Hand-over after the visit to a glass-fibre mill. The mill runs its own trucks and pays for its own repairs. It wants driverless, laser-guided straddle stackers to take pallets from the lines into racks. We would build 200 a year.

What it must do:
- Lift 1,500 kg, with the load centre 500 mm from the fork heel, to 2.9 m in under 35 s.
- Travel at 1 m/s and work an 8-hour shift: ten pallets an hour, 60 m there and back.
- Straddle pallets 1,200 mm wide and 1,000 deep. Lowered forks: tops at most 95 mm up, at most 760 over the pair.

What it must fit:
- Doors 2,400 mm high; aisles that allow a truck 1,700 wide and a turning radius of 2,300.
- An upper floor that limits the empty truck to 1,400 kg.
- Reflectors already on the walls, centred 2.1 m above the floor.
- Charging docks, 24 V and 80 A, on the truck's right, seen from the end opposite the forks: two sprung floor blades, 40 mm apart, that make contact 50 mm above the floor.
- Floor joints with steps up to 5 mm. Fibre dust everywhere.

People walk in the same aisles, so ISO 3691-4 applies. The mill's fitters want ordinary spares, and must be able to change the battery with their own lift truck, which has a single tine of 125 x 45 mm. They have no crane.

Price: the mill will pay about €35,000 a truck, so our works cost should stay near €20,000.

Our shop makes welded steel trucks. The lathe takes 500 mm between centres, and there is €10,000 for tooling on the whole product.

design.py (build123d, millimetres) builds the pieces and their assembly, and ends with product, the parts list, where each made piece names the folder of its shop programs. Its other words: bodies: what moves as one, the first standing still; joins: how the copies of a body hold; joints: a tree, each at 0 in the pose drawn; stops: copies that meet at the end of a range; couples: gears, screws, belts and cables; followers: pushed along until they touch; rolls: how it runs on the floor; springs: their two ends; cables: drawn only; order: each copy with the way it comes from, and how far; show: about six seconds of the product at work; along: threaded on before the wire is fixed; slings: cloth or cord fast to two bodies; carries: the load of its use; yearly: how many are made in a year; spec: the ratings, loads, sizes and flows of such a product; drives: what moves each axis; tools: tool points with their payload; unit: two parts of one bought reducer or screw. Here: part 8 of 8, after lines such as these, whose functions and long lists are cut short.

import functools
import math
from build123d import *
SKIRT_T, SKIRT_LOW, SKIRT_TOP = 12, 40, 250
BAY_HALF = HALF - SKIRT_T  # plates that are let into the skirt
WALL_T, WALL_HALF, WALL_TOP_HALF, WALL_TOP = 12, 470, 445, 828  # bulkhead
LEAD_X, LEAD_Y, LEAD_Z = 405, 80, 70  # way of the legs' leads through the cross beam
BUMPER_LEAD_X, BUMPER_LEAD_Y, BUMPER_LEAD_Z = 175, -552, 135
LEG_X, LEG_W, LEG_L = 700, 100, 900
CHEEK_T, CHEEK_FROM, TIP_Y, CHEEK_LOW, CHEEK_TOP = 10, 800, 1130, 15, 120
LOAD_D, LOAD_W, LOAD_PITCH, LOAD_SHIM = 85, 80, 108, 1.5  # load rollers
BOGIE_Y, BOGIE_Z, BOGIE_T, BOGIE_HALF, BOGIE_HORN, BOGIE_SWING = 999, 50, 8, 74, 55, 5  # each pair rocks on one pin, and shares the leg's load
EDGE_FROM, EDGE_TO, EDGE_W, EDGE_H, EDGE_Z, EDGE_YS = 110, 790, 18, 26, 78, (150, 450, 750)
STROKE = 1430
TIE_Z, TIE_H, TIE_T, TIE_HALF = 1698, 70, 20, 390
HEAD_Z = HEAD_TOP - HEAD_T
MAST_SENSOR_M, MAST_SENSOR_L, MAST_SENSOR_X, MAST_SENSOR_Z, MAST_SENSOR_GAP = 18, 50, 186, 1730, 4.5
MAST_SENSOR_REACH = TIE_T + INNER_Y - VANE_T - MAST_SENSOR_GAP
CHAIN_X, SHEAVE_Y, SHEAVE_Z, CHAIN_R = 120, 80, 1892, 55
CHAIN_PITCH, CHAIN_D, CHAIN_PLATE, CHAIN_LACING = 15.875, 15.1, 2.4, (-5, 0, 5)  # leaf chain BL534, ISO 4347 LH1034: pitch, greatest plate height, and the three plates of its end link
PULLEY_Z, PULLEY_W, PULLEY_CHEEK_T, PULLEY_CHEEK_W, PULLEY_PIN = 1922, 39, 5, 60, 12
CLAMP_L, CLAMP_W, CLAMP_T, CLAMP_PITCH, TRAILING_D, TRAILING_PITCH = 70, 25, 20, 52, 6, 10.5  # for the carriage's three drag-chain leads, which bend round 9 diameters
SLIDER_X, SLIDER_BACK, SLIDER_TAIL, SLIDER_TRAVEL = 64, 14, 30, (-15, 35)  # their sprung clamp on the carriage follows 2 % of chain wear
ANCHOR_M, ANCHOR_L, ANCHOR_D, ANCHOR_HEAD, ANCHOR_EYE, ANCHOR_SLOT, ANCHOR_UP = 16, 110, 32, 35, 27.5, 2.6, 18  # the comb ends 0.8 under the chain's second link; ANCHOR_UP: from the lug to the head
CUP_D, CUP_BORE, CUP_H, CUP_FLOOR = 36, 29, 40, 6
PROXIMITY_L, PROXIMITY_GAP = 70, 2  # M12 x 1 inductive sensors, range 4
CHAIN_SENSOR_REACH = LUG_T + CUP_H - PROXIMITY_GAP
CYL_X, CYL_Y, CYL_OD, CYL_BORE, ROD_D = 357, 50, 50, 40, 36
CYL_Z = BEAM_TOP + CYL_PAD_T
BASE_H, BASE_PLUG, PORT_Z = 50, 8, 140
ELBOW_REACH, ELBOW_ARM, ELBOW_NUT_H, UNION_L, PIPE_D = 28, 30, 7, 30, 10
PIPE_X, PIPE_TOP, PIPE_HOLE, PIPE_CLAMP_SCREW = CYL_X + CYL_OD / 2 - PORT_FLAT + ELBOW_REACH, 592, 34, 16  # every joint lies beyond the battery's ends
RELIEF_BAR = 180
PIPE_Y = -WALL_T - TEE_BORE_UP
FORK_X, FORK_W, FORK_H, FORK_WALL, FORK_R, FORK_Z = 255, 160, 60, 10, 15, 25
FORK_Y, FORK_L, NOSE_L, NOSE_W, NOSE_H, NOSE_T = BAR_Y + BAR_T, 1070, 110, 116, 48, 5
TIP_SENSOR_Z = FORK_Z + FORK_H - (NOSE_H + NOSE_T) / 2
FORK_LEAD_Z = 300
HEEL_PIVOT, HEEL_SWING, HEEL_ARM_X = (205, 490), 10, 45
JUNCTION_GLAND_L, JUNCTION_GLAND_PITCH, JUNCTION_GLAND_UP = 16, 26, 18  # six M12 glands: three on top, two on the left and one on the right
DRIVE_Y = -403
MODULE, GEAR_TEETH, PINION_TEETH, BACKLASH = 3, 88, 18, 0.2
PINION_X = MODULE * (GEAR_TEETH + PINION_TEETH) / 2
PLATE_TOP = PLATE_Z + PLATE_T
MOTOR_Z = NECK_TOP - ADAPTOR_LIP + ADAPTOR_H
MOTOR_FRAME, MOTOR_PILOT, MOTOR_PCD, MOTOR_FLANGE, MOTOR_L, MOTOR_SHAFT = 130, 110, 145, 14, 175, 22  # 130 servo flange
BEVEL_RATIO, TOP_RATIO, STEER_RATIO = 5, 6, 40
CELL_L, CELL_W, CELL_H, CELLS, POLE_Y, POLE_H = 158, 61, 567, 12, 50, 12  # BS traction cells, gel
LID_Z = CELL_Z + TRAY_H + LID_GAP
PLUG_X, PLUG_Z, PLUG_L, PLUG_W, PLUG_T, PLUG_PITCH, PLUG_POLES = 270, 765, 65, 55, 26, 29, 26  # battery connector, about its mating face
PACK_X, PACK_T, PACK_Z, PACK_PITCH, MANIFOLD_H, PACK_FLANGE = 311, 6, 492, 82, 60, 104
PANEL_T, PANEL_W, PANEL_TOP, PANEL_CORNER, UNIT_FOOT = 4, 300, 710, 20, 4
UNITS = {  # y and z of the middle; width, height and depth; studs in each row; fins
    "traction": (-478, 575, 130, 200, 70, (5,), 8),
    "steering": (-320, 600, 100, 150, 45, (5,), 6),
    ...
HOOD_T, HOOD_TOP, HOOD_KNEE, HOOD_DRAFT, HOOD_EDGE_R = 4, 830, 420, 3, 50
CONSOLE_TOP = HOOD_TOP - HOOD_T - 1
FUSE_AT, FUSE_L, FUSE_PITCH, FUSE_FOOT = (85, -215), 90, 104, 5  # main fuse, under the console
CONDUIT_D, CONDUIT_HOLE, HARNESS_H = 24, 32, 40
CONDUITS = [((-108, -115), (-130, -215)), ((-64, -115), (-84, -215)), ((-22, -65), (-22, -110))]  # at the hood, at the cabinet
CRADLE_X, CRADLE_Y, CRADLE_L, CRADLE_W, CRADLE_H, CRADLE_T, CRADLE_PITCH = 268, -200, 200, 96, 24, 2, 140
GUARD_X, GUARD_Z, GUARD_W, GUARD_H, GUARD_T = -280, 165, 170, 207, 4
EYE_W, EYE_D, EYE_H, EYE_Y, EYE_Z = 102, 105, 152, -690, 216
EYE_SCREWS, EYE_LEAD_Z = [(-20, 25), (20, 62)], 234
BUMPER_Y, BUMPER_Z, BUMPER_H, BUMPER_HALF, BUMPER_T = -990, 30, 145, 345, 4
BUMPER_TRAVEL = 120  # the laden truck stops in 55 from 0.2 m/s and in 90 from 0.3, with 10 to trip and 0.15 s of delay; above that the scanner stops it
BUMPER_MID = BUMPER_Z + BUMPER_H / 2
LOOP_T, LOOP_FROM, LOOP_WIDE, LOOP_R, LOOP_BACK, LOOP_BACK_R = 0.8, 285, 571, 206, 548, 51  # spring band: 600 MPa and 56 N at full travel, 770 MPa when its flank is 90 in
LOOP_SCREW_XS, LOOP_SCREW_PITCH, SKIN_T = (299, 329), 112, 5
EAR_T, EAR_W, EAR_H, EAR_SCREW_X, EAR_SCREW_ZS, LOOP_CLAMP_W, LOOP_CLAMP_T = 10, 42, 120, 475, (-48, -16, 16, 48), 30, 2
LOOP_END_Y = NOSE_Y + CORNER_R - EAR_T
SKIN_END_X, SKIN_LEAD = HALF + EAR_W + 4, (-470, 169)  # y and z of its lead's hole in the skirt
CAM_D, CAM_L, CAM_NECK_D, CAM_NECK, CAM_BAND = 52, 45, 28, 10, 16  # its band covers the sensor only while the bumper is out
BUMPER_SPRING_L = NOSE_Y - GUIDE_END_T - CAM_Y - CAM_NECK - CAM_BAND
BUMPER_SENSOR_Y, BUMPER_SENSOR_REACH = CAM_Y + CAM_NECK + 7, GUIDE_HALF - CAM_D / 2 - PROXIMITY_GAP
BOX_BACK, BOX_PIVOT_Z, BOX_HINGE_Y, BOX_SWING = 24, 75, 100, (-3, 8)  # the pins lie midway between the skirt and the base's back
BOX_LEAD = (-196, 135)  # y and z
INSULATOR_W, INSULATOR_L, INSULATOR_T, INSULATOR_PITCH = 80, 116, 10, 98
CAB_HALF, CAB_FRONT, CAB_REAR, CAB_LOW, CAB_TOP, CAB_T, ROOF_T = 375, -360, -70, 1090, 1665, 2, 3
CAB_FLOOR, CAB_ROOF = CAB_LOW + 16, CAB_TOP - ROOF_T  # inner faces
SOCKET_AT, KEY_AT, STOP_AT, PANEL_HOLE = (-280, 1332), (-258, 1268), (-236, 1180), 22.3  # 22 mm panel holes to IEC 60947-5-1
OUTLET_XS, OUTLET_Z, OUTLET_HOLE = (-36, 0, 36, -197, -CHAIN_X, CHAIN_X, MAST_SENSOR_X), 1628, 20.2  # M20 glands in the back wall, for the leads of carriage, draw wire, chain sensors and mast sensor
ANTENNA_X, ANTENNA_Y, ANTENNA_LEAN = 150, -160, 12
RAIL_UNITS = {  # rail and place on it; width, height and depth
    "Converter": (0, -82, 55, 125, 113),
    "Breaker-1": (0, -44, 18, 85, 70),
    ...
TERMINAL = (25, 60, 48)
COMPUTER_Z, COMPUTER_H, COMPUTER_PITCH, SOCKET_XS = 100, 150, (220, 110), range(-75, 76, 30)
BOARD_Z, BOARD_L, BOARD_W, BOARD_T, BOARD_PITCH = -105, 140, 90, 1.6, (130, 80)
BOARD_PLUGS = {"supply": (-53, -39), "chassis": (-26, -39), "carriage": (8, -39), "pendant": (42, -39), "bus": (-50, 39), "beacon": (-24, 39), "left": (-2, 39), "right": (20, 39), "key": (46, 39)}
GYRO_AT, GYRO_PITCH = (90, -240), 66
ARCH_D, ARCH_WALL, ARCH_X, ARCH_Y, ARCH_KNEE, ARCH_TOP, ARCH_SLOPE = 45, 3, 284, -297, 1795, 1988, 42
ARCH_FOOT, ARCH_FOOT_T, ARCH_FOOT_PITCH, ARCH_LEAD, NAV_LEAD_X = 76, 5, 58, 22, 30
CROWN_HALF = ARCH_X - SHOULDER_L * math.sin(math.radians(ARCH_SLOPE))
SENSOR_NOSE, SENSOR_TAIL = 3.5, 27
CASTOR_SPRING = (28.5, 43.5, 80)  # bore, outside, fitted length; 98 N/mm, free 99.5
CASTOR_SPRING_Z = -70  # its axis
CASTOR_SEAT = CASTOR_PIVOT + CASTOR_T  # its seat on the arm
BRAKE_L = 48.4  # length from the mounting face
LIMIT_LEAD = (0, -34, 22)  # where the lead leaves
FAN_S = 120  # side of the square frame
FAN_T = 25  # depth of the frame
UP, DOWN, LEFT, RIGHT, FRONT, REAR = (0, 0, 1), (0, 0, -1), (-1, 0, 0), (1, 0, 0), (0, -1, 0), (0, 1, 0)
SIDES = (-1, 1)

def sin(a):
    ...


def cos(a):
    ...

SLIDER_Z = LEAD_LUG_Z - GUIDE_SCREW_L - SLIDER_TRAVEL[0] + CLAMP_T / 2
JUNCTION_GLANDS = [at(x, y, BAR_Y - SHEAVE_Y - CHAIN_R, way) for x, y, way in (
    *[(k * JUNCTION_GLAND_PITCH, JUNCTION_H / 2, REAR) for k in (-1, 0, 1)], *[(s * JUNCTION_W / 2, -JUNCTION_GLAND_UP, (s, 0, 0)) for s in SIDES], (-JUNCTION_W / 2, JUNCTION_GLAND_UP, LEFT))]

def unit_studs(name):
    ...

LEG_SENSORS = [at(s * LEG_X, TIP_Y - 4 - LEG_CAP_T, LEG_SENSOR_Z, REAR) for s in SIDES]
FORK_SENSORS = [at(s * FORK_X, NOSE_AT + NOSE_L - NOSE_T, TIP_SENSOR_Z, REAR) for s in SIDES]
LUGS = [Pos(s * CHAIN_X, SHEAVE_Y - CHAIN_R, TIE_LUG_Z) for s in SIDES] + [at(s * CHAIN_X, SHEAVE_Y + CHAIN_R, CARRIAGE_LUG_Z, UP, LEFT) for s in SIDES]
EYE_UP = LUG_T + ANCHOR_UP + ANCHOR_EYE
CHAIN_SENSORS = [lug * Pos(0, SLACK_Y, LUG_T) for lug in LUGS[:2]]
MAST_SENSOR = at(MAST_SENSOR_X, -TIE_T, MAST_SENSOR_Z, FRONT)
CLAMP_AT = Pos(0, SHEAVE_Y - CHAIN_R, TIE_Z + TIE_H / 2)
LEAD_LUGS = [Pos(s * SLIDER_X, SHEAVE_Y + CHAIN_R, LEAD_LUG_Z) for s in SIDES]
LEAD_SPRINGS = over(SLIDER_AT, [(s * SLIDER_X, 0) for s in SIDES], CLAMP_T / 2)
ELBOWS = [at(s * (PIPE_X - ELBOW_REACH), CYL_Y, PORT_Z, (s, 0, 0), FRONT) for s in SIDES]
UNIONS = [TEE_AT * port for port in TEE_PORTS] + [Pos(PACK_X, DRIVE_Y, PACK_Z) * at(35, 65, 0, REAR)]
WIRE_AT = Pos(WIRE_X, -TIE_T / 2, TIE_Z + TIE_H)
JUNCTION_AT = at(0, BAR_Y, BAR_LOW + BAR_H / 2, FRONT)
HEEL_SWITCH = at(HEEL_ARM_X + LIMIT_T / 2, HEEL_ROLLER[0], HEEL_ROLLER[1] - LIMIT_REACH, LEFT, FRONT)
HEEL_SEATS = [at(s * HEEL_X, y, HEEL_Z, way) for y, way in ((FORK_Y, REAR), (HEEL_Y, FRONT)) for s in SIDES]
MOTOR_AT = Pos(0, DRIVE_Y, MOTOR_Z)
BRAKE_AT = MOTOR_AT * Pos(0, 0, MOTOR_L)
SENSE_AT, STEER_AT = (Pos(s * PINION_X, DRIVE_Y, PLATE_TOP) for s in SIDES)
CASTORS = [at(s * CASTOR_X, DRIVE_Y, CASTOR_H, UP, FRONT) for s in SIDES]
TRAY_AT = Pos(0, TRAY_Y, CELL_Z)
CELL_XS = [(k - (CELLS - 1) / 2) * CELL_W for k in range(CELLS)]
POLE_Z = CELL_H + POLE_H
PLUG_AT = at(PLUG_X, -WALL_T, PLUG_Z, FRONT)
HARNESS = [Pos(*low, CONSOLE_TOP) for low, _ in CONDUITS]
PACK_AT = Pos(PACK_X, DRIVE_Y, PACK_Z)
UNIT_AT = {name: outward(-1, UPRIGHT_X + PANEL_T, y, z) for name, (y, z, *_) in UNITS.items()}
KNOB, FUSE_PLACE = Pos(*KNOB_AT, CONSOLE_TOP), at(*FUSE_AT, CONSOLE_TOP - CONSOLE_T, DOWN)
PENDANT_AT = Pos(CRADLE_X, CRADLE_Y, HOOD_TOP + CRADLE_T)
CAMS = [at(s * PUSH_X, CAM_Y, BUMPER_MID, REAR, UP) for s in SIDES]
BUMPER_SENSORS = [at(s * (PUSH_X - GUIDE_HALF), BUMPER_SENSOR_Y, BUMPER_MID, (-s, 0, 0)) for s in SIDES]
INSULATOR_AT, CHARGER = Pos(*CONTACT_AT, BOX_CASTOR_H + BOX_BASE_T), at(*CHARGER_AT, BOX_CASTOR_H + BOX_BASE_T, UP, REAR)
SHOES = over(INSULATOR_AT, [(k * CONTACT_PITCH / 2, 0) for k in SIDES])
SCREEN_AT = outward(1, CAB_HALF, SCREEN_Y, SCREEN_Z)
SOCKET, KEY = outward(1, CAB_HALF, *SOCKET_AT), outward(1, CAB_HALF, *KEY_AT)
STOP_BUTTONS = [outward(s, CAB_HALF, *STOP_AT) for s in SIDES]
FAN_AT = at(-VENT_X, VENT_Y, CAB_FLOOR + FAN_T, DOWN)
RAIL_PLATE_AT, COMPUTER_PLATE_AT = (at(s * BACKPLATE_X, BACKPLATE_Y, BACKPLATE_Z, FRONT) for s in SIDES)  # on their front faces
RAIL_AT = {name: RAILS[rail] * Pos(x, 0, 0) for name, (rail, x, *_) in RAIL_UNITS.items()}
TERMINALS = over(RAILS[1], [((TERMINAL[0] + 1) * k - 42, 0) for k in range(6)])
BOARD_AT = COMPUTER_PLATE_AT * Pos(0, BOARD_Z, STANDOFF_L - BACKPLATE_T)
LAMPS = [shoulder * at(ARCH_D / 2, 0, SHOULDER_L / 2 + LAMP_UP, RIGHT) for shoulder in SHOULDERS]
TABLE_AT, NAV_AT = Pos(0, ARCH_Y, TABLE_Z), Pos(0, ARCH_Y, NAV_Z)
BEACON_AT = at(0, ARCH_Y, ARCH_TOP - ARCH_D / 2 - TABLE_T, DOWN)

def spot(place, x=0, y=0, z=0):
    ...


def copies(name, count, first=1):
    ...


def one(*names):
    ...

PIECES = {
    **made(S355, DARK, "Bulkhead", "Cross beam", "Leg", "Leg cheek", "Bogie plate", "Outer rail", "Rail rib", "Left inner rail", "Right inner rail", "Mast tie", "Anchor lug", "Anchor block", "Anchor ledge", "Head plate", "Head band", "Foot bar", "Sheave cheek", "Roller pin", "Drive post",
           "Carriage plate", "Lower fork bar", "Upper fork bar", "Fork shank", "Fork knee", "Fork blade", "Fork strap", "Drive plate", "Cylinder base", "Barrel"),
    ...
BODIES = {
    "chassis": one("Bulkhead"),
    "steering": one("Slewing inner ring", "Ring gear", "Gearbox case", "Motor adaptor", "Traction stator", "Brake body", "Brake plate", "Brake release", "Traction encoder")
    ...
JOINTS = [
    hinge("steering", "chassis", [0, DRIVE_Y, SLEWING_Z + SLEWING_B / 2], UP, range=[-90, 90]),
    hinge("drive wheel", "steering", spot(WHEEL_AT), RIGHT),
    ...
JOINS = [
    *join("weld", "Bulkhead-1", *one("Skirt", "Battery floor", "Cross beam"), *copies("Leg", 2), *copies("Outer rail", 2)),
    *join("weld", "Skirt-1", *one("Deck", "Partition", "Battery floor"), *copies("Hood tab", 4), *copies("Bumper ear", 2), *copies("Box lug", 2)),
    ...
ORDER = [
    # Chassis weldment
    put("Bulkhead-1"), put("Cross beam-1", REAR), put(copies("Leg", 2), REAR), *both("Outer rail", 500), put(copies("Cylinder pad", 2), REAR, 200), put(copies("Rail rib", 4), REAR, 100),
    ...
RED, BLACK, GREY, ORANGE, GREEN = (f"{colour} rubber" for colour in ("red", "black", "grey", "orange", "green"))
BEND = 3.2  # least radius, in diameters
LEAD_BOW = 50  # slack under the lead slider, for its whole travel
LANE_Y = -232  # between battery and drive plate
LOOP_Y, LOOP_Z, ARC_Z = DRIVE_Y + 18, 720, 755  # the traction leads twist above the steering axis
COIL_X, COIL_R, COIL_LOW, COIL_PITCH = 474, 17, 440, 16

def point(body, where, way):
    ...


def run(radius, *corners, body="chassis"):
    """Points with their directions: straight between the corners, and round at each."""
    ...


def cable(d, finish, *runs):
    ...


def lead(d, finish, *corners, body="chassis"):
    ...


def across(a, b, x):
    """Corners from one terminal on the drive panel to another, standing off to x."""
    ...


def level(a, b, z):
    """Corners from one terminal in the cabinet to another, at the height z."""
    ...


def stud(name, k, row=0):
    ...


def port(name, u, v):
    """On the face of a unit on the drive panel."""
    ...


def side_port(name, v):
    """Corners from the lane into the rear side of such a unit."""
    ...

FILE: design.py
def jack(name, side, x=0, out=24):
    """On top of or under a unit on the rails."""
    return spot(RAIL_AT[name], x, side * RAIL_UNITS[name][3] / 2, out)


def terminal(k, side, x=0):
    return spot(TERMINALS[k], x, side * TERMINAL[1] / 2, 22)


def computer_socket(k):
    return spot(COMPUTER_PLATE_AT, SOCKET_XS[k], COMPUTER_Z - COMPUTER_H / 2 - 4, 25)


def board_plug(name):
    return spot(BOARD_AT, *BOARD_PLUGS[name], BOARD_T + 4.5)


def over_the_top(x, z):
    """Up the front of a wheel on the inner mast, and down its back."""
    return [point("inner mast", (x, SHEAVE_Y - CHAIN_R * cos(a), z + CHAIN_R * sin(a)), (0, sin(a), cos(a))) for a in range(0, 181, 45)]


def conduit(k):
    low, high = CONDUITS[k]
    return run(BEND * CONDUIT_D, (*low, CONSOLE_TOP + HARNESS_H), (*low, HOOD_TOP + 70), (*high, CAB_LOW - 60), (*high, CAB_FLOOR + 2))


def riser(k, d, finish, below, z, above, end):
    """From the drive panel to a socket on the console, and from its plug through a conduit into the cabinet."""
    low, high = CONDUITS[k]
    return lead(d, finish, *below, (*low, z), spot(HARNESS[k], z=-16)), cable(d, finish, conduit(k), run(BEND * d, *level((*high, CAB_FLOOR + 20), end, above)))


def traction_lead(d, finish, x, start, *end):
    """Up the motor, free over the steering axis, and down to the drive."""
    y = end[0][1]
    return cable(d, finish, run(BEND * d, *start, (x, LOOP_Y, LOOP_Z), body="steering"), run(BEND * d, (-170, y, ARC_Z), (end[0][0], y, ARC_Z), *end))


def up_the_motor(x):
    return (x, DRIVE_Y + 80, 640), (x, LOOP_Y, 690)


def leg_lead(side, z, v, *start):
    """Along the cross beam, through the bulkhead, and inside the skirt's rim, clear of the battery's way out."""
    lane, plug = side_port("signals", v)
    x, y, rim, low = side * LEAD_X, -WALL_T - 16, side * (BAY_HALF - 5), SKIRT_TOP - 18 + z - LEAD_Z
    return lead(4, GREY, *start, (x, LEAD_Y, z), (x, y, z), (rim, y, low), (rim, LANE_Y, low), (x, LANE_Y, lane[2]), lane, plug)


def bumper_lead(side, k, *start):
    """The sensor's lead (0) or the skin's (1): up through the deck, and round the drive unit to the signal box."""
    hole, high, x, plug = (side * BUMPER_LEAD_X, BUMPER_LEAD_Y - 4 * k), SKIRT_TOP - 8 + 3 * side + 12 * k, 8 * k - 305, port("signals", 14 * side, -33 - 12 * k)
    return lead(4, GREY, *start, (*hole, start[-1][2]), (*hole, high), (-232, -574, high), (x, -550, high), (x, plug[1], high), (x, *plug[1:]), plug)


def bumper_sensor_lead(side, sensor):
    x, y, z = spot(sensor, z=PROXIMITY_L - BUMPER_SENSOR_REACH)
    return bumper_lead(side, 0, (x, y, z), (side * BUMPER_LEAD_X, y, z), (side * BUMPER_LEAD_X, y + 80, z), (side * BUMPER_LEAD_X, y + 140, BUMPER_LEAD_Z))


def skin_lead(side):
    """From the skin's fast end, over the ear and through the skirt, and inside it round the castor."""
    y, z = SKIN_LEAD
    return bumper_lead(side, 1, *[(side * x, y, z) for x, y in ((SKIN_END_X, LOOP_END_Y + SKIN_T / 2), (SKIN_END_X - 20, LOOP_END_Y + SKIN_T / 2), (SKIN_END_X - 26, y), (BAY_HALF - 13, y), (395, -555), (330, -572))])


def box_lead(d, finish, dy, dz, end, *start):
    """From the side box through the skirt, and along the lane to the drive panel."""
    y, z, x, lane, high = BOX_LEAD[0] + dy, BOX_LEAD[1] + dz, 400 + dz, LANE_Y + dy, 290 + dz
    return cable(d, finish, run(BEND * d, *start, body="side box"), run(BEND * d, (BAY_HALF, y, z), (x, y, z), (x, y, 235), (x, lane, high), (-330, lane, high), (-330, *end[1:]), end))


def down_the_arch(side, dy, z):
    """Corners from a shoulder's foot into the cabinet."""
    return (side * ARCH_X, ARCH_Y + dy, ARCH_KNEE), (side * ARCH_X, ARCH_Y + dy, z)


def lamp_lead(d, side, dy, plug, *start):
    x, z, end = 70 + 3 * dy * side, CAB_ROOF - 60 + dy, board_plug(plug)
    return lead(d, GREY, *start, *down_the_arch(side, dy, z), *level((x, -170, z), end, 1345))


def chain_sensor_lead(sensor, side):
    """Over the tie and down its front, wide of the slack disc, and through its gland to the safety controller."""
    x, y, z = spot(sensor, z=PROXIMITY_L - CHAIN_SENSOR_REACH)
    high, lane, front = TIE_Z + TIE_H + 16, side * 70, -TIE_T - 4
    return lead(6, GREY, (x, y, z), (x, y, high), (lane, y, high), (lane, front, high), (lane, front, OUTLET_Z), (x, front, OUTLET_Z), *level((x, -190, OUTLET_Z), jack("Safety controller", 1, 14 * side, 46), 1586 + 3 * side))


def mast_sensor_lead():
    x, y, z = spot(MAST_SENSOR, z=MAST_SENSOR_L - MAST_SENSOR_REACH)
    return lead(6, GREY, (x, y, z), (x, y - 22, z), (x, y - 22, z - 47), (x, -16, z - 47), (x, -16, OUTLET_Z), *level((x, -190, OUTLET_Z), jack("Safety controller", 1, 0, 68), 1576))


def trailing_lead(k, outlet):
    """Through its gland and the clamp on the tie, over the middle pulley to the sprung clamp, and in a slack bow to the junction box."""
    x, (end_x, y, end_z), low = k * TRAILING_PITCH, JUNCTION_ENDS[k + 1], SLIDER_Z - CLAMP_T / 2
    return cable(TRAILING_D, BLACK, run(BEND * TRAILING_D, *level(terminal(4 + k, 1), (outlet, -160, OUTLET_Z), 1368 - 11 * k), (outlet, SHEAVE_Y - CHAIN_R, OUTLET_Z), spot(CLAMP_AT, x, 0, -28), spot(CLAMP_AT, x, 0, CLAMP_T)),
                 over_the_top(x, PULLEY_Z), [point("lead slider", (x, y, z), DOWN) for z in (low + CLAMP_T, low)],
                 [point("carriage", where, DOWN) for where in (((x + end_x) / 2, y - LEAD_BOW, (low + end_z) / 2), (end_x, y, end_z))])


def navigator_lead(finish, side, dy, end, z):
    """Into the arch's crown, and down one of its legs."""
    x = side * NAV_LEAD_X
    return lead(5, finish, spot(NAV_AT, x, 67, 9), spot(NAV_AT, x, 90, 9), (x, ARCH_Y + 90, ARCH_TOP), (x, ARCH_Y + dy, ARCH_TOP), (side * CROWN_HALF, ARCH_Y + dy, ARCH_TOP), *down_the_arch(side, dy, 1618),
                *level((5 * side - 325, -215, 1618), end, z))


def coil(y, top, bottom):
    """A coiled cord that hangs beside the hood; its first and last turns are drawn out."""
    way, ramp = (1 if bottom > top else -1), 80
    steps = 6 * round((abs(bottom - top) - 2 * ramp) / COIL_PITCH)

    def place(k):
        edge = max(min(k, steps + 12 - k), 0)
        drawn = min(edge, 6) / 6
        drop = ramp * drawn * (1.8 - 0.8 * drawn) if k > 0 else 0
        drop += max(edge - 6, 0) * (abs(bottom - top) - 2 * ramp) / steps
        r = COIL_R * sin(90 * drawn) ** 2
        return Vector(COIL_X + r * cos(60 * k), y + r * sin(60 * k), top + way * drop if 2 * k <= steps + 12 else bottom - way * drop)

    return [point("chassis", place(k), place(k + 0.01) - place(k - 0.01)) for k in range(1, steps + 12)]


BATTERY_ENDS = [spot(TRAY_AT, s * (CELL_XS[-1] + 38), POLE_Y, POLE_Z + 7) for s in SIDES]
SWITCH_STUDS = [spot(KNOB, s * 48, 0, -50) for s in SIDES]
SOCKET_ENDS, PLUG_ENDS = ([spot(PLUG_AT, x, k * PLUG_POLES / 2, PLUG_T / 2) for k in SIDES] for x in (-PLUG_L, PLUG_L - 10))
HEEL_LEAD = spot(HEEL_SWITCH, *LIMIT_LEAD)
JUNCTION_ENDS = [spot(JUNCTION_AT * gland, z=JUNCTION_GLAND_L) for gland in JUNCTION_GLANDS]
UNION_ENDS, ELBOW_ENDS = [spot(union, z=UNION_L) for union in UNIONS], [spot(elbow, ELBOW_ARM, 0, ELBOW_REACH) for elbow in ELBOWS]
FUSE_ENDS = [spot(FUSE_PLACE, s * FUSE_L / 2, 0, 29) for s in SIDES]
SHOE_ENDS = [spot(shoe, 0, 33.6, INSULATOR_T + 5.6) for shoe in SHOES]
CHARGER_STUDS = [spot(CHARGER, x, y + 6 * s, UNITS["contactor"][4] + 6) for s, (x, y) in zip(SIDES, unit_studs("contactor")[0])]
COIL_PORT = spot(CHARGER, 21, -15, UNITS["contactor"][4])
PLUG_END, SLEEVE_END = spot(SOCKET, z=46), spot(PENDANT_AT, 174, 0, 28)
CHAIN_UP = EYE_UP + CHAIN_PITCH + CHAIN_D / 2

CABLES = [
    *[cable(CHAIN_D, "blackened steel", [point(f"slack chain {k + 1}", spot(LUGS[k], z=CHAIN_UP), UP)], over_the_top(s * CHAIN_X, SHEAVE_Z), [point("carriage", spot(LUGS[k + 2], z=CHAIN_UP), DOWN)]) for k, s in enumerate(SIDES)],
    # The carriage's three leads, and from its junction box those of the fork-tip sensors and the heel switch
    *[trailing_lead(k, x) for k, x in zip((-1, 0, 1), OUTLET_XS)],
    *[lead(4, GREY, end, (s * 85, *end[1:]), (s * 85, end[1], FORK_LEAD_Z), (s * 85, FORK_Y + FORK_H / 2, FORK_LEAD_Z), (s * FORK_X, FORK_Y + FORK_H / 2, FORK_LEAD_Z),
           (s * FORK_X, FORK_Y + FORK_H / 2, TIP_SENSOR_Z), spot(sensor, z=-SENSOR_TAIL), body="carriage") for s, sensor, end in zip(SIDES, FORK_SENSORS, JUNCTION_ENDS[3:])],
    lead(4, GREY, HEEL_LEAD, (-74, *HEEL_LEAD[1:]), (-74, JUNCTION_ENDS[5][1], HEEL_LEAD[2]), (-74, *JUNCTION_ENDS[5][1:]), JUNCTION_ENDS[5], body="carriage"),
    *[chain_sensor_lead(sensor, s) for s, sensor in zip(SIDES, CHAIN_SENSORS)], mast_sensor_lead(),
    cable(1, "stainless steel", [point("chassis", spot(WIRE_AT, 0, -5, 102), UP), point("inner mast", spot(WIRE_AT, 0, -5, HEAD_Z - 12 - TIE_Z - TIE_H), UP)]),
    lead(7, GREY, spot(WIRE_AT, 31, -30, 22), (OUTLET_XS[3], *spot(WIRE_AT, 31, -30, 22)[1:]), (OUTLET_XS[3], -40, TIE_Z - 3), (OUTLET_XS[3], 0, OUTLET_Z), (OUTLET_XS[3], -190, OUTLET_Z), *level((15, -190, OUTLET_Z), computer_socket(4), 1378)),
    # Oil: a hose from the pack to the tee, and a bent steel pipe, 10 x 1.5, to each cylinder
    lead(14, BLACK, UNION_ENDS[2], (PIPE_X, -190, PACK_Z), spot(PACK_AT, 35, 141), UNION_ENDS[3]),
    lead(PIPE_D, "zinc steel", UNION_ENDS[0], (PIPE_X, PIPE_Y, PORT_Z), ELBOW_ENDS[1]),
    lead(PIPE_D, "zinc steel", UNION_ENDS[1], (PIPE_X, PIPE_Y, PIPE_TOP), (-PIPE_X, PIPE_Y, PIPE_TOP), (-PIPE_X, PIPE_Y, PORT_Z), ELBOW_ENDS[0]),
    # Battery circuit
    lead(11, RED, *across(BATTERY_ENDS[1], PLUG_ENDS[1], 409)),
    lead(11, RED, *across(SOCKET_ENDS[1], FUSE_ENDS[1], 168)),
    lead(11, RED, FUSE_ENDS[0], SWITCH_STUDS[1]),
    lead(11, RED, *across(SWITCH_STUDS[0], stud("contactor", 0), -352)),
    lead(11, RED, *across(stud("contactor", 1), stud("fuses", 4), -330)),
    lead(5, RED, *across(stud("contactor", 0), port("fuses", -48, 32), -322)),
    lead(11, BLACK, *across(BATTERY_ENDS[0], (0, -35, LID_Z + 17), -409)[:3], (150, -35, LID_Z + 17), *across((0, -105, LID_Z + 17), PLUG_ENDS[0], 362)[1:]),
    lead(11, BLACK, *across(SOCKET_ENDS[0], (0, -268, PANEL_TOP + 9), 168)[:3], *across((0, -268, PANEL_TOP + 9), stud("fuses", 4, 1), -410)[1:]),
    lead(9, RED, SHOE_ENDS[0], (SHOE_ENDS[0][0], SHOE_ENDS[0][1] + 33, SHOE_ENDS[0][2]), (SHOE_ENDS[0][0], *CHARGER_STUDS[0][1:]), CHARGER_STUDS[0], body="side box"),
    box_lead(9, RED, -6, 0, stud("contactor", 0), CHARGER_STUDS[1], (500, *CHARGER_STUDS[1][1:])),
    box_lead(9, BLACK, 6, 0, stud("fuses", 1, 1), SHOE_ENDS[1], (SHOE_ENDS[1][0], -172, SHOE_ENDS[1][2]), (515, -172, 130), (490, -186, 133)),

    box_lead(4, GREY, 0, 9, port("signals", -14, -20), COIL_PORT, (*COIL_PORT[:2], 160), (500, COIL_PORT[1], 152)),
    *[lead(d, finish, *across(stud("fuses", k, row), stud(name, row), x - 12 * row)) for name, k, d, x in (("steering", 1, 5, -296), ("traction", 2, 9, -366), ("pump", 3, 11, -342)) for row, finish in enumerate((RED, BLACK))],
    # Motors, brake, encoders and valve
    *[traction_lead(9, ORANGE, 11 * k, [spot(MOTOR_AT, 11 * k, 80, 140), *up_the_motor(11 * k)], (-335, *stud("traction", 3 + k)[1:]), stud("traction", 3 + k)) for k in (-1, 0, 1)],
    traction_lead(4, GREY, -21, [spot(BRAKE_AT, -21, 60.5, 34), spot(BRAKE_AT, -21, 80, 34), *up_the_motor(-21)], spot(UNIT_AT["traction"], -40, 85, 35)),
    traction_lead(6, GREEN, 21, [(21, LOOP_Y, MOTOR_Z + MOTOR_L + BRAKE_L + 37)], spot(UNIT_AT["traction"], -20, 85, 35)),
    traction_lead(5, GREEN, 29, [(21, DRIVE_Y - 12, MOTOR_Z + MOTOR_L + BRAKE_L + 38), (21, DRIVE_Y - 12, 655), (29, LOOP_Y, 695)], (-358, *port("signals", -14, -5)[1:]), port("signals", -14, -5)),
    lead(8, ORANGE, spot(STEER_AT, 0, 46, 220), (PINION_X, LANE_Y, PLATE_TOP + 220), (-325, LANE_Y, PLATE_TOP + 220), (-325, *stud("steering", 3)[1:]), stud("steering", 3)),
    lead(5, GREEN, spot(STEER_AT, 8, 46, 230), (PINION_X + 8, LANE_Y, PLATE_TOP + 230), *side_port("steering", -25)),
    lead(6, GREEN, spot(SENSE_AT, z=86), spot(SENSE_AT, z=269), (-PINION_X, LANE_Y, PLATE_TOP + 269), *side_port("steering", 0)),
    lead(5, GREEN, spot(SENSE_AT, 0, 20, 72), (-PINION_X, DRIVE_Y + 20, UNITS["signals"][1]), (-PINION_X, LANE_Y, UNITS["signals"][1]), *side_port("signals", 0)),
    *[lead(11, finish, spot(PACK_AT, 18 * s, 70, 170), (PACK_X + 18 * s, LANE_Y + 7 * s, PACK_Z + 170), (-385 - 7 * s, LANE_Y + 7 * s, PACK_Z + 170), (-385 - 7 * s, *stud("pump", k)[1:]), stud("pump", k)) for s, k, finish in ((-1, 3, RED), (1, 2, BLACK))],
    lead(5, GREY, spot(PACK_AT, 0, -102, 18), spot(PACK_AT, 0, -102, 120), spot(PACK_AT, -106, -102, 120), (PACK_X - 106, LANE_Y, PACK_Z + 120), (-312, LANE_Y, PACK_Z + 120), (-312, LANE_Y, 365), (-312, *port("pump", -45, 15)[1:]), port("pump", -45, 15)),
    # Bus and safe torque off to the drives, the contactor's coil, and the sensors of the chassis
    *[lead(5, GREY, *across(port("signals", u, v), end, -316)) for u, v, end in ((-14, 12, port("steering", -30, 20)), (0, 12, port("traction", -50, 50)), (14, 12, port("pump", -20, 30)), (14, -5, port("contactor", 0, -15)))],
    *[leg_lead(s, LEAD_Z + 3, 22 + 8 * s, spot(sensor, z=-SENSOR_TAIL), spot(sensor, z=-SENSOR_TAIL - 7), (s * LEG_X, TIP_Y - 64, LOAD_D + 13), (s * LEG_X, LEG_L + 35, LOAD_D + 13),
               (s * LEG_X, LEG_L + 10, LOAD_D), (s * LEG_X, LEAD_Y + 100, LOAD_D), (s * LEG_X, LEAD_Y, LEAD_Z + 3)) for s, sensor in zip(SIDES, LEG_SENSORS)],
    *[leg_lead(s, LEAD_Z - 3, -22 + 8 * s, (s * (LEG_X + LEG_W / 2 + 15), EDGE_FROM, EDGE_Z), (s * (LEG_X + LEG_W / 2 + 15), LEAD_Y, LEAD_Z - 3)) for s in SIDES],
    *[bumper_sensor_lead(s, sensor) for s, sensor in zip(SIDES, BUMPER_SENSORS)], *[skin_lead(s) for s in SIDES],
    lead(7, BLACK, (GUARD_X, EYE_Y + EYE_D / 2, EYE_LEAD_Z), (GUARD_X, -565, EYE_LEAD_Z), (-322, -530, EYE_LEAD_Z), (-322, UNITS["signals"][0], EYE_LEAD_Z), (-322, *port("signals", 0, -20)[1:]), port("signals", 0, -20)),
    # Three conduits from console to cabinet: supply, stop circuit, bus and sensors
    *[cable(CONDUIT_D, BLACK, conduit(k)) for k in range(3)],
    *riser(0, 5, RED, across(stud("fuses", 0), (0, -245, 742), -392)[:3], 742, 1385, jack("Breaker-1", -1)),
    *riser(0, 5, BLACK, across(stud("fuses", 0, 1), (0, -245, 731), -400)[:3], 731, 1376, jack("Converter", -1, -15)),
    *riser(1, 10, GREY, across(stud("signals", 1), (0, -245, 718), -340)[:3], 718, 1400, jack("Safety controller", -1, 0, 68)),
    *riser(2, 8, GREY, across(stud("signals", 0), (0, -245, 705), -302)[:3], 705, 1190, board_plug("chassis")),
    # Cabinet. Behind the converter each supply lead has both cores.
    lead(5, RED, *level(jack("Breaker-1", 1), jack("Converter", 1, -12), 1585)),
    lead(5, BLACK, *level(jack("Converter", -1, 0, 68), jack("Breaker-2", -1), 1410)),
    lead(5, BLACK, *level(jack("Breaker-2", 1), spot(RAIL_AT["Breaker-2"], 0, 0, 135), 1575)[:3], *level(spot(RAIL_AT["Breaker-2"], 0, 0, 135), terminal(0, 1), 1335)[1:]),
    *[lead(4, BLACK, *level(a, b, z)) for a, b, z in ((terminal(0, -1), jack("Ethernet switch", -1), 1195), (terminal(2, -1), board_plug("supply"), 1215), (terminal(1, 1), jack("Safety controller", -1, -8), 1420),
                                                      (terminal(2, 1, -6), jack("Radio client", -1, -12), 1400), (terminal(2, 1, 6), computer_socket(0), 1325))],
    lead(4, BLACK, *level(terminal(1, -1), spot(FAN_AT, 90, 0, FAN_T / 2), 1160), spot(FAN_AT, FAN_S / 2, 0, FAN_T / 2)),
    lead(7, GREY, *level(terminal(4, -1), board_plug("carriage"), 1204)),
    *[lead(5, GREY, *level(spot(button, 5 * s, 19, -39), jack("Safety controller", -1, 14 * s, 46), 1380 - 8 * s)) for s, button in zip(SIDES, STOP_BUTTONS)],
    lead(4, GREY, *level(spot(KEY, -10, 20, -37), board_plug("key"), 1350)),
    lead(4, GREY, *level(spot(KEY, 10, 20, -37), jack("Safety controller", -1, 26, 46), 1342)),
    lead(6, GREY, spot(SOCKET, z=-16), *level(spot(SOCKET, z=-75), board_plug("pendant"), 1200)),
    lead(4, GREY, spot(SOCKET, 6, 0, -16), *level(spot(SOCKET, 6, 0, -60), jack("Safety controller", -1, 26, 68), 1364)),
    lead(6, GREEN, spot(SCREEN_AT, 0, -60, -34), *level(spot(SCREEN_AT, 0, -60, -62), computer_socket(5), 1372)),
    lead(4, BLACK, spot(SCREEN_AT, -20, -60, -34), *level(spot(SCREEN_AT, -20, -60, -62), terminal(1, 1, 8), 1332)),
    lead(5, GREY, (GYRO_AT[0], GYRO_AT[1] + 22, CAB_FLOOR + 12), *level((GYRO_AT[0], -150, CAB_FLOOR + 12), computer_socket(1), 1385)),
    lead(5, GREY, *level(board_plug("bus"), computer_socket(2), 1362)),
    lead(5, GREEN, *level(computer_socket(3), jack("Ethernet switch", 1, 8, 42), 1356)),
    lead(5, GREEN, *level(jack("Ethernet switch", 1, 8), jack("Radio client", -1, 10), 1392)),
    *[lead(3, BLACK, *level(jack("Radio client", 1, 12 * s, 50), (s * ANTENNA_X, ANTENNA_Y, CAB_TOP - 12), 1590)) for s in SIDES],
    # Arch
    navigator_lead(GREEN, 1, -4, jack("Ethernet switch", 1, -8, 42), 1362),
    navigator_lead(BLACK, -1, 0, terminal(0, 1, -8), 1345),
    lamp_lead(4, -1, -4, "beacon", spot(BEACON_AT, z=-7), (0, ARCH_Y, ARCH_TOP), (-CROWN_HALF, ARCH_Y - 4, ARCH_TOP)),
    *[lamp_lead(3, s, 4, plug, spot(lamp), spot(lamp, z=-ARCH_D / 2)) for s, lamp, plug in zip(SIDES, LAMPS, ("left", "right"))],
    # The pendant's cord
    cable(5, BLACK, run(50, PLUG_END, (COIL_X, *PLUG_END[1:]), (COIL_X, SOCKET_AT[0], 1060)), coil(SOCKET_AT[0], 1060, COIL_LOW),
          run(36, (COIL_X, SOCKET_AT[0], COIL_LOW), (COIL_X, SOCKET_AT[0], COIL_LOW - 40), (COIL_X, CRADLE_Y, COIL_LOW - 40), (COIL_X, CRADLE_Y, COIL_LOW)),
          coil(CRADLE_Y, COIL_LOW, 800), run(28, (COIL_X, CRADLE_Y, 800), (COIL_X, *SLEEVE_END[1:]), SLEEVE_END)),
]

product = {
    "name": "Laser-guided straddle stacker",
    "yearly": 200,
    "pieces": PIECES,
    "bodies": BODIES,
    "joins": JOINS,
    "joints": JOINTS,
    "stops": [
        {"joint": "lift", "at": 0, "between": ["Piston washer-1", "Cylinder base-1"]},
        {"joint": "lift", "at": STROKE, "between": ["Piston-1", "Rod guide-1"]},
        {"joint": "bumper", "at": 0, "between": ["Bumper cam-1", "Nose bush-1"]},
        {"joint": "bumper", "at": BUMPER_TRAVEL, "between": ["Bumper cam-1", "Foot bush-1"]},
        *[{"joint": "lead slider", "at": end, "between": one("Lead slider", other)} for end, other in zip(SLIDER_TRAVEL, ("Slider pin", "Upper fork bar"))],
        {"joint": "heel plate", "at": 0, "between": ["Heel arm-1", "Upper fork bar-1"]},
        {"joint": "heel plate", "at": HEEL_SWING, "between": ["Heel arm-1", "Lower fork bar-1"]},
        *[{"joint": "side box", "at": end, "between": ["Box ear-1", "Skirt-1"]} for end in BOX_SWING],
        *[{"joint": f"bogie {k}", "at": s * BOGIE_SWING, "between": [f"Bogie plate-{2 * k}", f"Leg cap-{k}"]} for k in (1, 2) for s in SIDES],
        *[{"joint": f"slack chain {k}", "at": end, "between": [f"{name}-{k}", f"Anchor block-{k}"]} for k in (1, 2) for end, name in ((0, "Slack cup"), (ANCHOR_UP, "Chain anchor"))],
    ],
    "slings": [["Door strap-1", "chassis", "left door"], ["Door strap-2", "chassis", "right door"]],
    "couples": [
        {"follows": "layshaft", "drive": "drive wheel", "ratio": BEVEL_RATIO, "between": one("Gearbox layshaft", "Gearbox output"), "unit": True},
        {"follows": "traction rotor", "drive": "layshaft", "ratio": -TOP_RATIO, "between": one("Gearbox input", "Gearbox layshaft"), "unit": True},
        {"follows": "steering pinion", "drive": "steering", "ratio": -GEAR_TEETH / PINION_TEETH, "between": one("Steering pinion", "Ring gear")},
        {"follows": "encoder pinion", "drive": "steering", "ratio": -GEAR_TEETH / PINION_TEETH, "between": one("Encoder pinion", "Ring gear")},
        {"follows": "steering rotor", "drive": "steering pinion", "ratio": STEER_RATIO, "between": one("Steering rotor", "Steering output"), "unit": True},
        {"follows": "carriage", "drive": "lift", "ratio": 1, "cable": True},
    ],
    "followers": [{"joint": "switch plunger", "between": ["Limit plunger-1", "Heel arm-2"], "toward": -1}],
    "springs": [
        *[{"copy": f"Bumper spring-{k}", "from": ["bumper", spot(cam, z=CAM_NECK + CAM_BAND)], "to": ["chassis", spot(cam, z=CAM_NECK + CAM_BAND + BUMPER_SPRING_L)]} for k, cam in enumerate(CAMS, 1)],
        *[{"copy": f"Bumper loop-{k}", "from": ["bumper", [s * LOOP_FROM, BUMPER_Y, BUMPER_MID]], "to": ["chassis", [s * EAR_SCREW_X, LOOP_END_Y, BUMPER_MID]]} for k, s in enumerate(SIDES, 1)],
        *[{"copy": f"Lead spring-{k}", "from": ["lead slider", spot(seat)], "to": ["carriage", spot(lug)]} for k, (seat, lug) in enumerate(zip(LEAD_SPRINGS, LEAD_LUGS), 1)],
        *[{"copy": f"Heel spring-{k}", "from": ["carriage", spot(HEEL_SEATS[k - 1])], "to": ["heel plate", spot(HEEL_SEATS[k + 1])]} for k in (1, 2)],
        *[{"copy": f"Slack spring-{k}", "from": [f"slack chain {k}", spot(lug, z=CUP_FLOOR - CUP_H)], "to": ["chassis", spot(lug)]} for k, lug in enumerate(LUGS[:2], 1)],
        *[{"copy": f"Castor spring-{k}", "from": [f"castor arm {k}", spot(castor, CASTOR_SEAT, 0, CASTOR_SPRING_Z)], "to": [f"castor fork {k}", spot(castor, CASTOR_SEAT + CASTOR_SPRING[2], 0, CASTOR_SPRING_Z)]}
          for k, castor in enumerate(CASTORS, 1)],
    ],
    "rolls": {"along": FRONT, "driven_by": "drive wheel", "wheels": [["drive wheel", "Drive tyre-1"], *[[f"load roller {k}", f"Load roller-{k}"] for k in range(1, 5)],
                                                                    *[[f"{name.lower()} wheel {k}", f"{name} wheel-{k}"] for name in ("Castor", "Small castor") for k in (1, 2)]]},
    "drives": [
        {"joint": "drive wheel", "by": one("Traction stator", "Traction rotor"), "rated": 130, "peak": 390, "speed": 500, "brake": True},  # 4.8 N m x 30 x 0.9; 1 m/s
        {"joint": "steering", "by": one("Steering stator", "Steering rotor"), "rated": 215, "peak": 640, "speed": 60},  # 1.27 N m x 40 x 88 / 18 x 0.87
        {"joint": "lift", "by": one("Barrel", "Piston rod"), "rated": 39000, "peak": 45000, "speed": 50, "brake": True},  # both cylinders, bore 40, at 155 and 180 bar; one is named, and the brake is the pack's check valve
    ],
    "tools": [{"on": "Fork blade-2", "at": [0, FORK_Y + FORK_H + 500, FORK_Z + FORK_H], "payload_kg": 1500}],
    "carries": [{"on": copies("Fork blade", 2), "newtons": 14700}],
    # Rails. Battery: 12 gel cells, 24 V, 210 Ah; through its connector, the main fuse (200 A), the disconnect and the contactor (250 A) to the fuse block, on 35 mm2. A service charger plugs into the battery's half.
    #   Charging: 80 A on 25 mm2, from the shoes to behind the disconnect. The side box's contactor, worked by the IO module through the signal box, keeps the shoes dead away from the dock.
    #   Pump: 160 A fuse, 35 mm2, controller 200 A peak, motor 2200 W. Traction: 100 A fuse, 16 mm2, drive 80 A and 240 A peak. Steering: 30 A fuse, 4 mm2, drive 20 A and 60 A peak.
    #   Control: 16 A fuse, fed ahead of the contactor; conduit 1, breaker 1, isolated converter 24 V 10 A, breaker 2 and the terminal blocks,
    #   which feed computer, IO module, safety controller, switch, radio, fan, touch panel and navigation scanner.
    # Traction motor (three orange cores), brake (grey) and encoder (green): traction drive, by the loop over the steering axis.
    # Steering motor, its encoder and the absolute angle encoder: steering drive. Pump motor and lowering valve: pump controller. The three drives hang on the CAN bus, by signal box and conduit 3.
    # Stop circuit, two channels: both stop buttons, both chain sensors and the mast sensor, and by signal box and conduit 2 the bumper's two sensors, its two skins and the safety edges (8k2) and the safety scanner, go to the safety controller.
    #   It drops the contactor and the drives' STO: the brake falls in and the lowering valve shuts. The disconnect on the console is the third stop button. A slack chain bars lowering and travel, not lifting.
    #   From the second outputs of traction and angle encoder it switches the scanner's fields, and holds the truck to 1 m/s in a free field, 0.2 m/s in a short one or in a turn, and 0.3 m/s forks first.
    #   Once the vane has left the mast sensor, with the forks 320 up, it allows 0.2 m/s only. The computer checks the draw wire against that sensor at every lift, and stops if they differ.
    #   With the key at manual and the pendant's enabling switch held, it mutes bumper, edges and scanner at 0.2 m/s, so that the truck can be backed off; the key resets it. A dead truck is pushed with the brake's lever pulled.
    # IO module inputs: leg-tip sensors (conduit 3), fork-tip sensors and heel switch (junction box, leads over the pulley), key switch and pendant. Outputs: charging contactor, and beacon and both indicators, inside the arch.
    # Computer: touch panel, inertial sensor, draw-wire encoder and IO module; by the Ethernet switch the navigation scanner and the radio with its two antennas.
    "cables": CABLES,
    "order": ORDER,
    "show": [
        {"move": {"drive wheel": -420}, "seconds": 1.2},
        {"move": {"lift": STROKE}, "seconds": 2},
        {"move": {"lift": 60}, "seconds": 1.4},
        {"move": {"steering": 90}, "seconds": 0.7},
        {"move": {"steering": 0}, "seconds": 0.7},
        {"move": {"drive wheel": 0}, "seconds": 1.2},
    ],
    "spec": {
        "size": [1536, 2310, 2150], "volts": 24, "run_hours": 8,
        "grams": 1250000,
        "loads": [{"in": "Barrel-1", "bar": RELIEF_BAR}],
        "flows": [{"of": "oil", "bar": RELIEF_BAR, "in": spot(UNIONS[2], z=UNION_L - 3), "out": spot(union, z=UNION_L - 3), "bore": 5} for union in UNIONS[:2]]
        + [{"of": "oil", "bar": RELIEF_BAR, "in": spot(elbow, ELBOW_ARM - 3, 0, ELBOW_REACH), "out": [s * CYL_X, CYL_Y, CYL_Z + BASE_H - 10], "bore": 5} for s, elbow in zip(SIDES, ELBOWS)],
    },
}
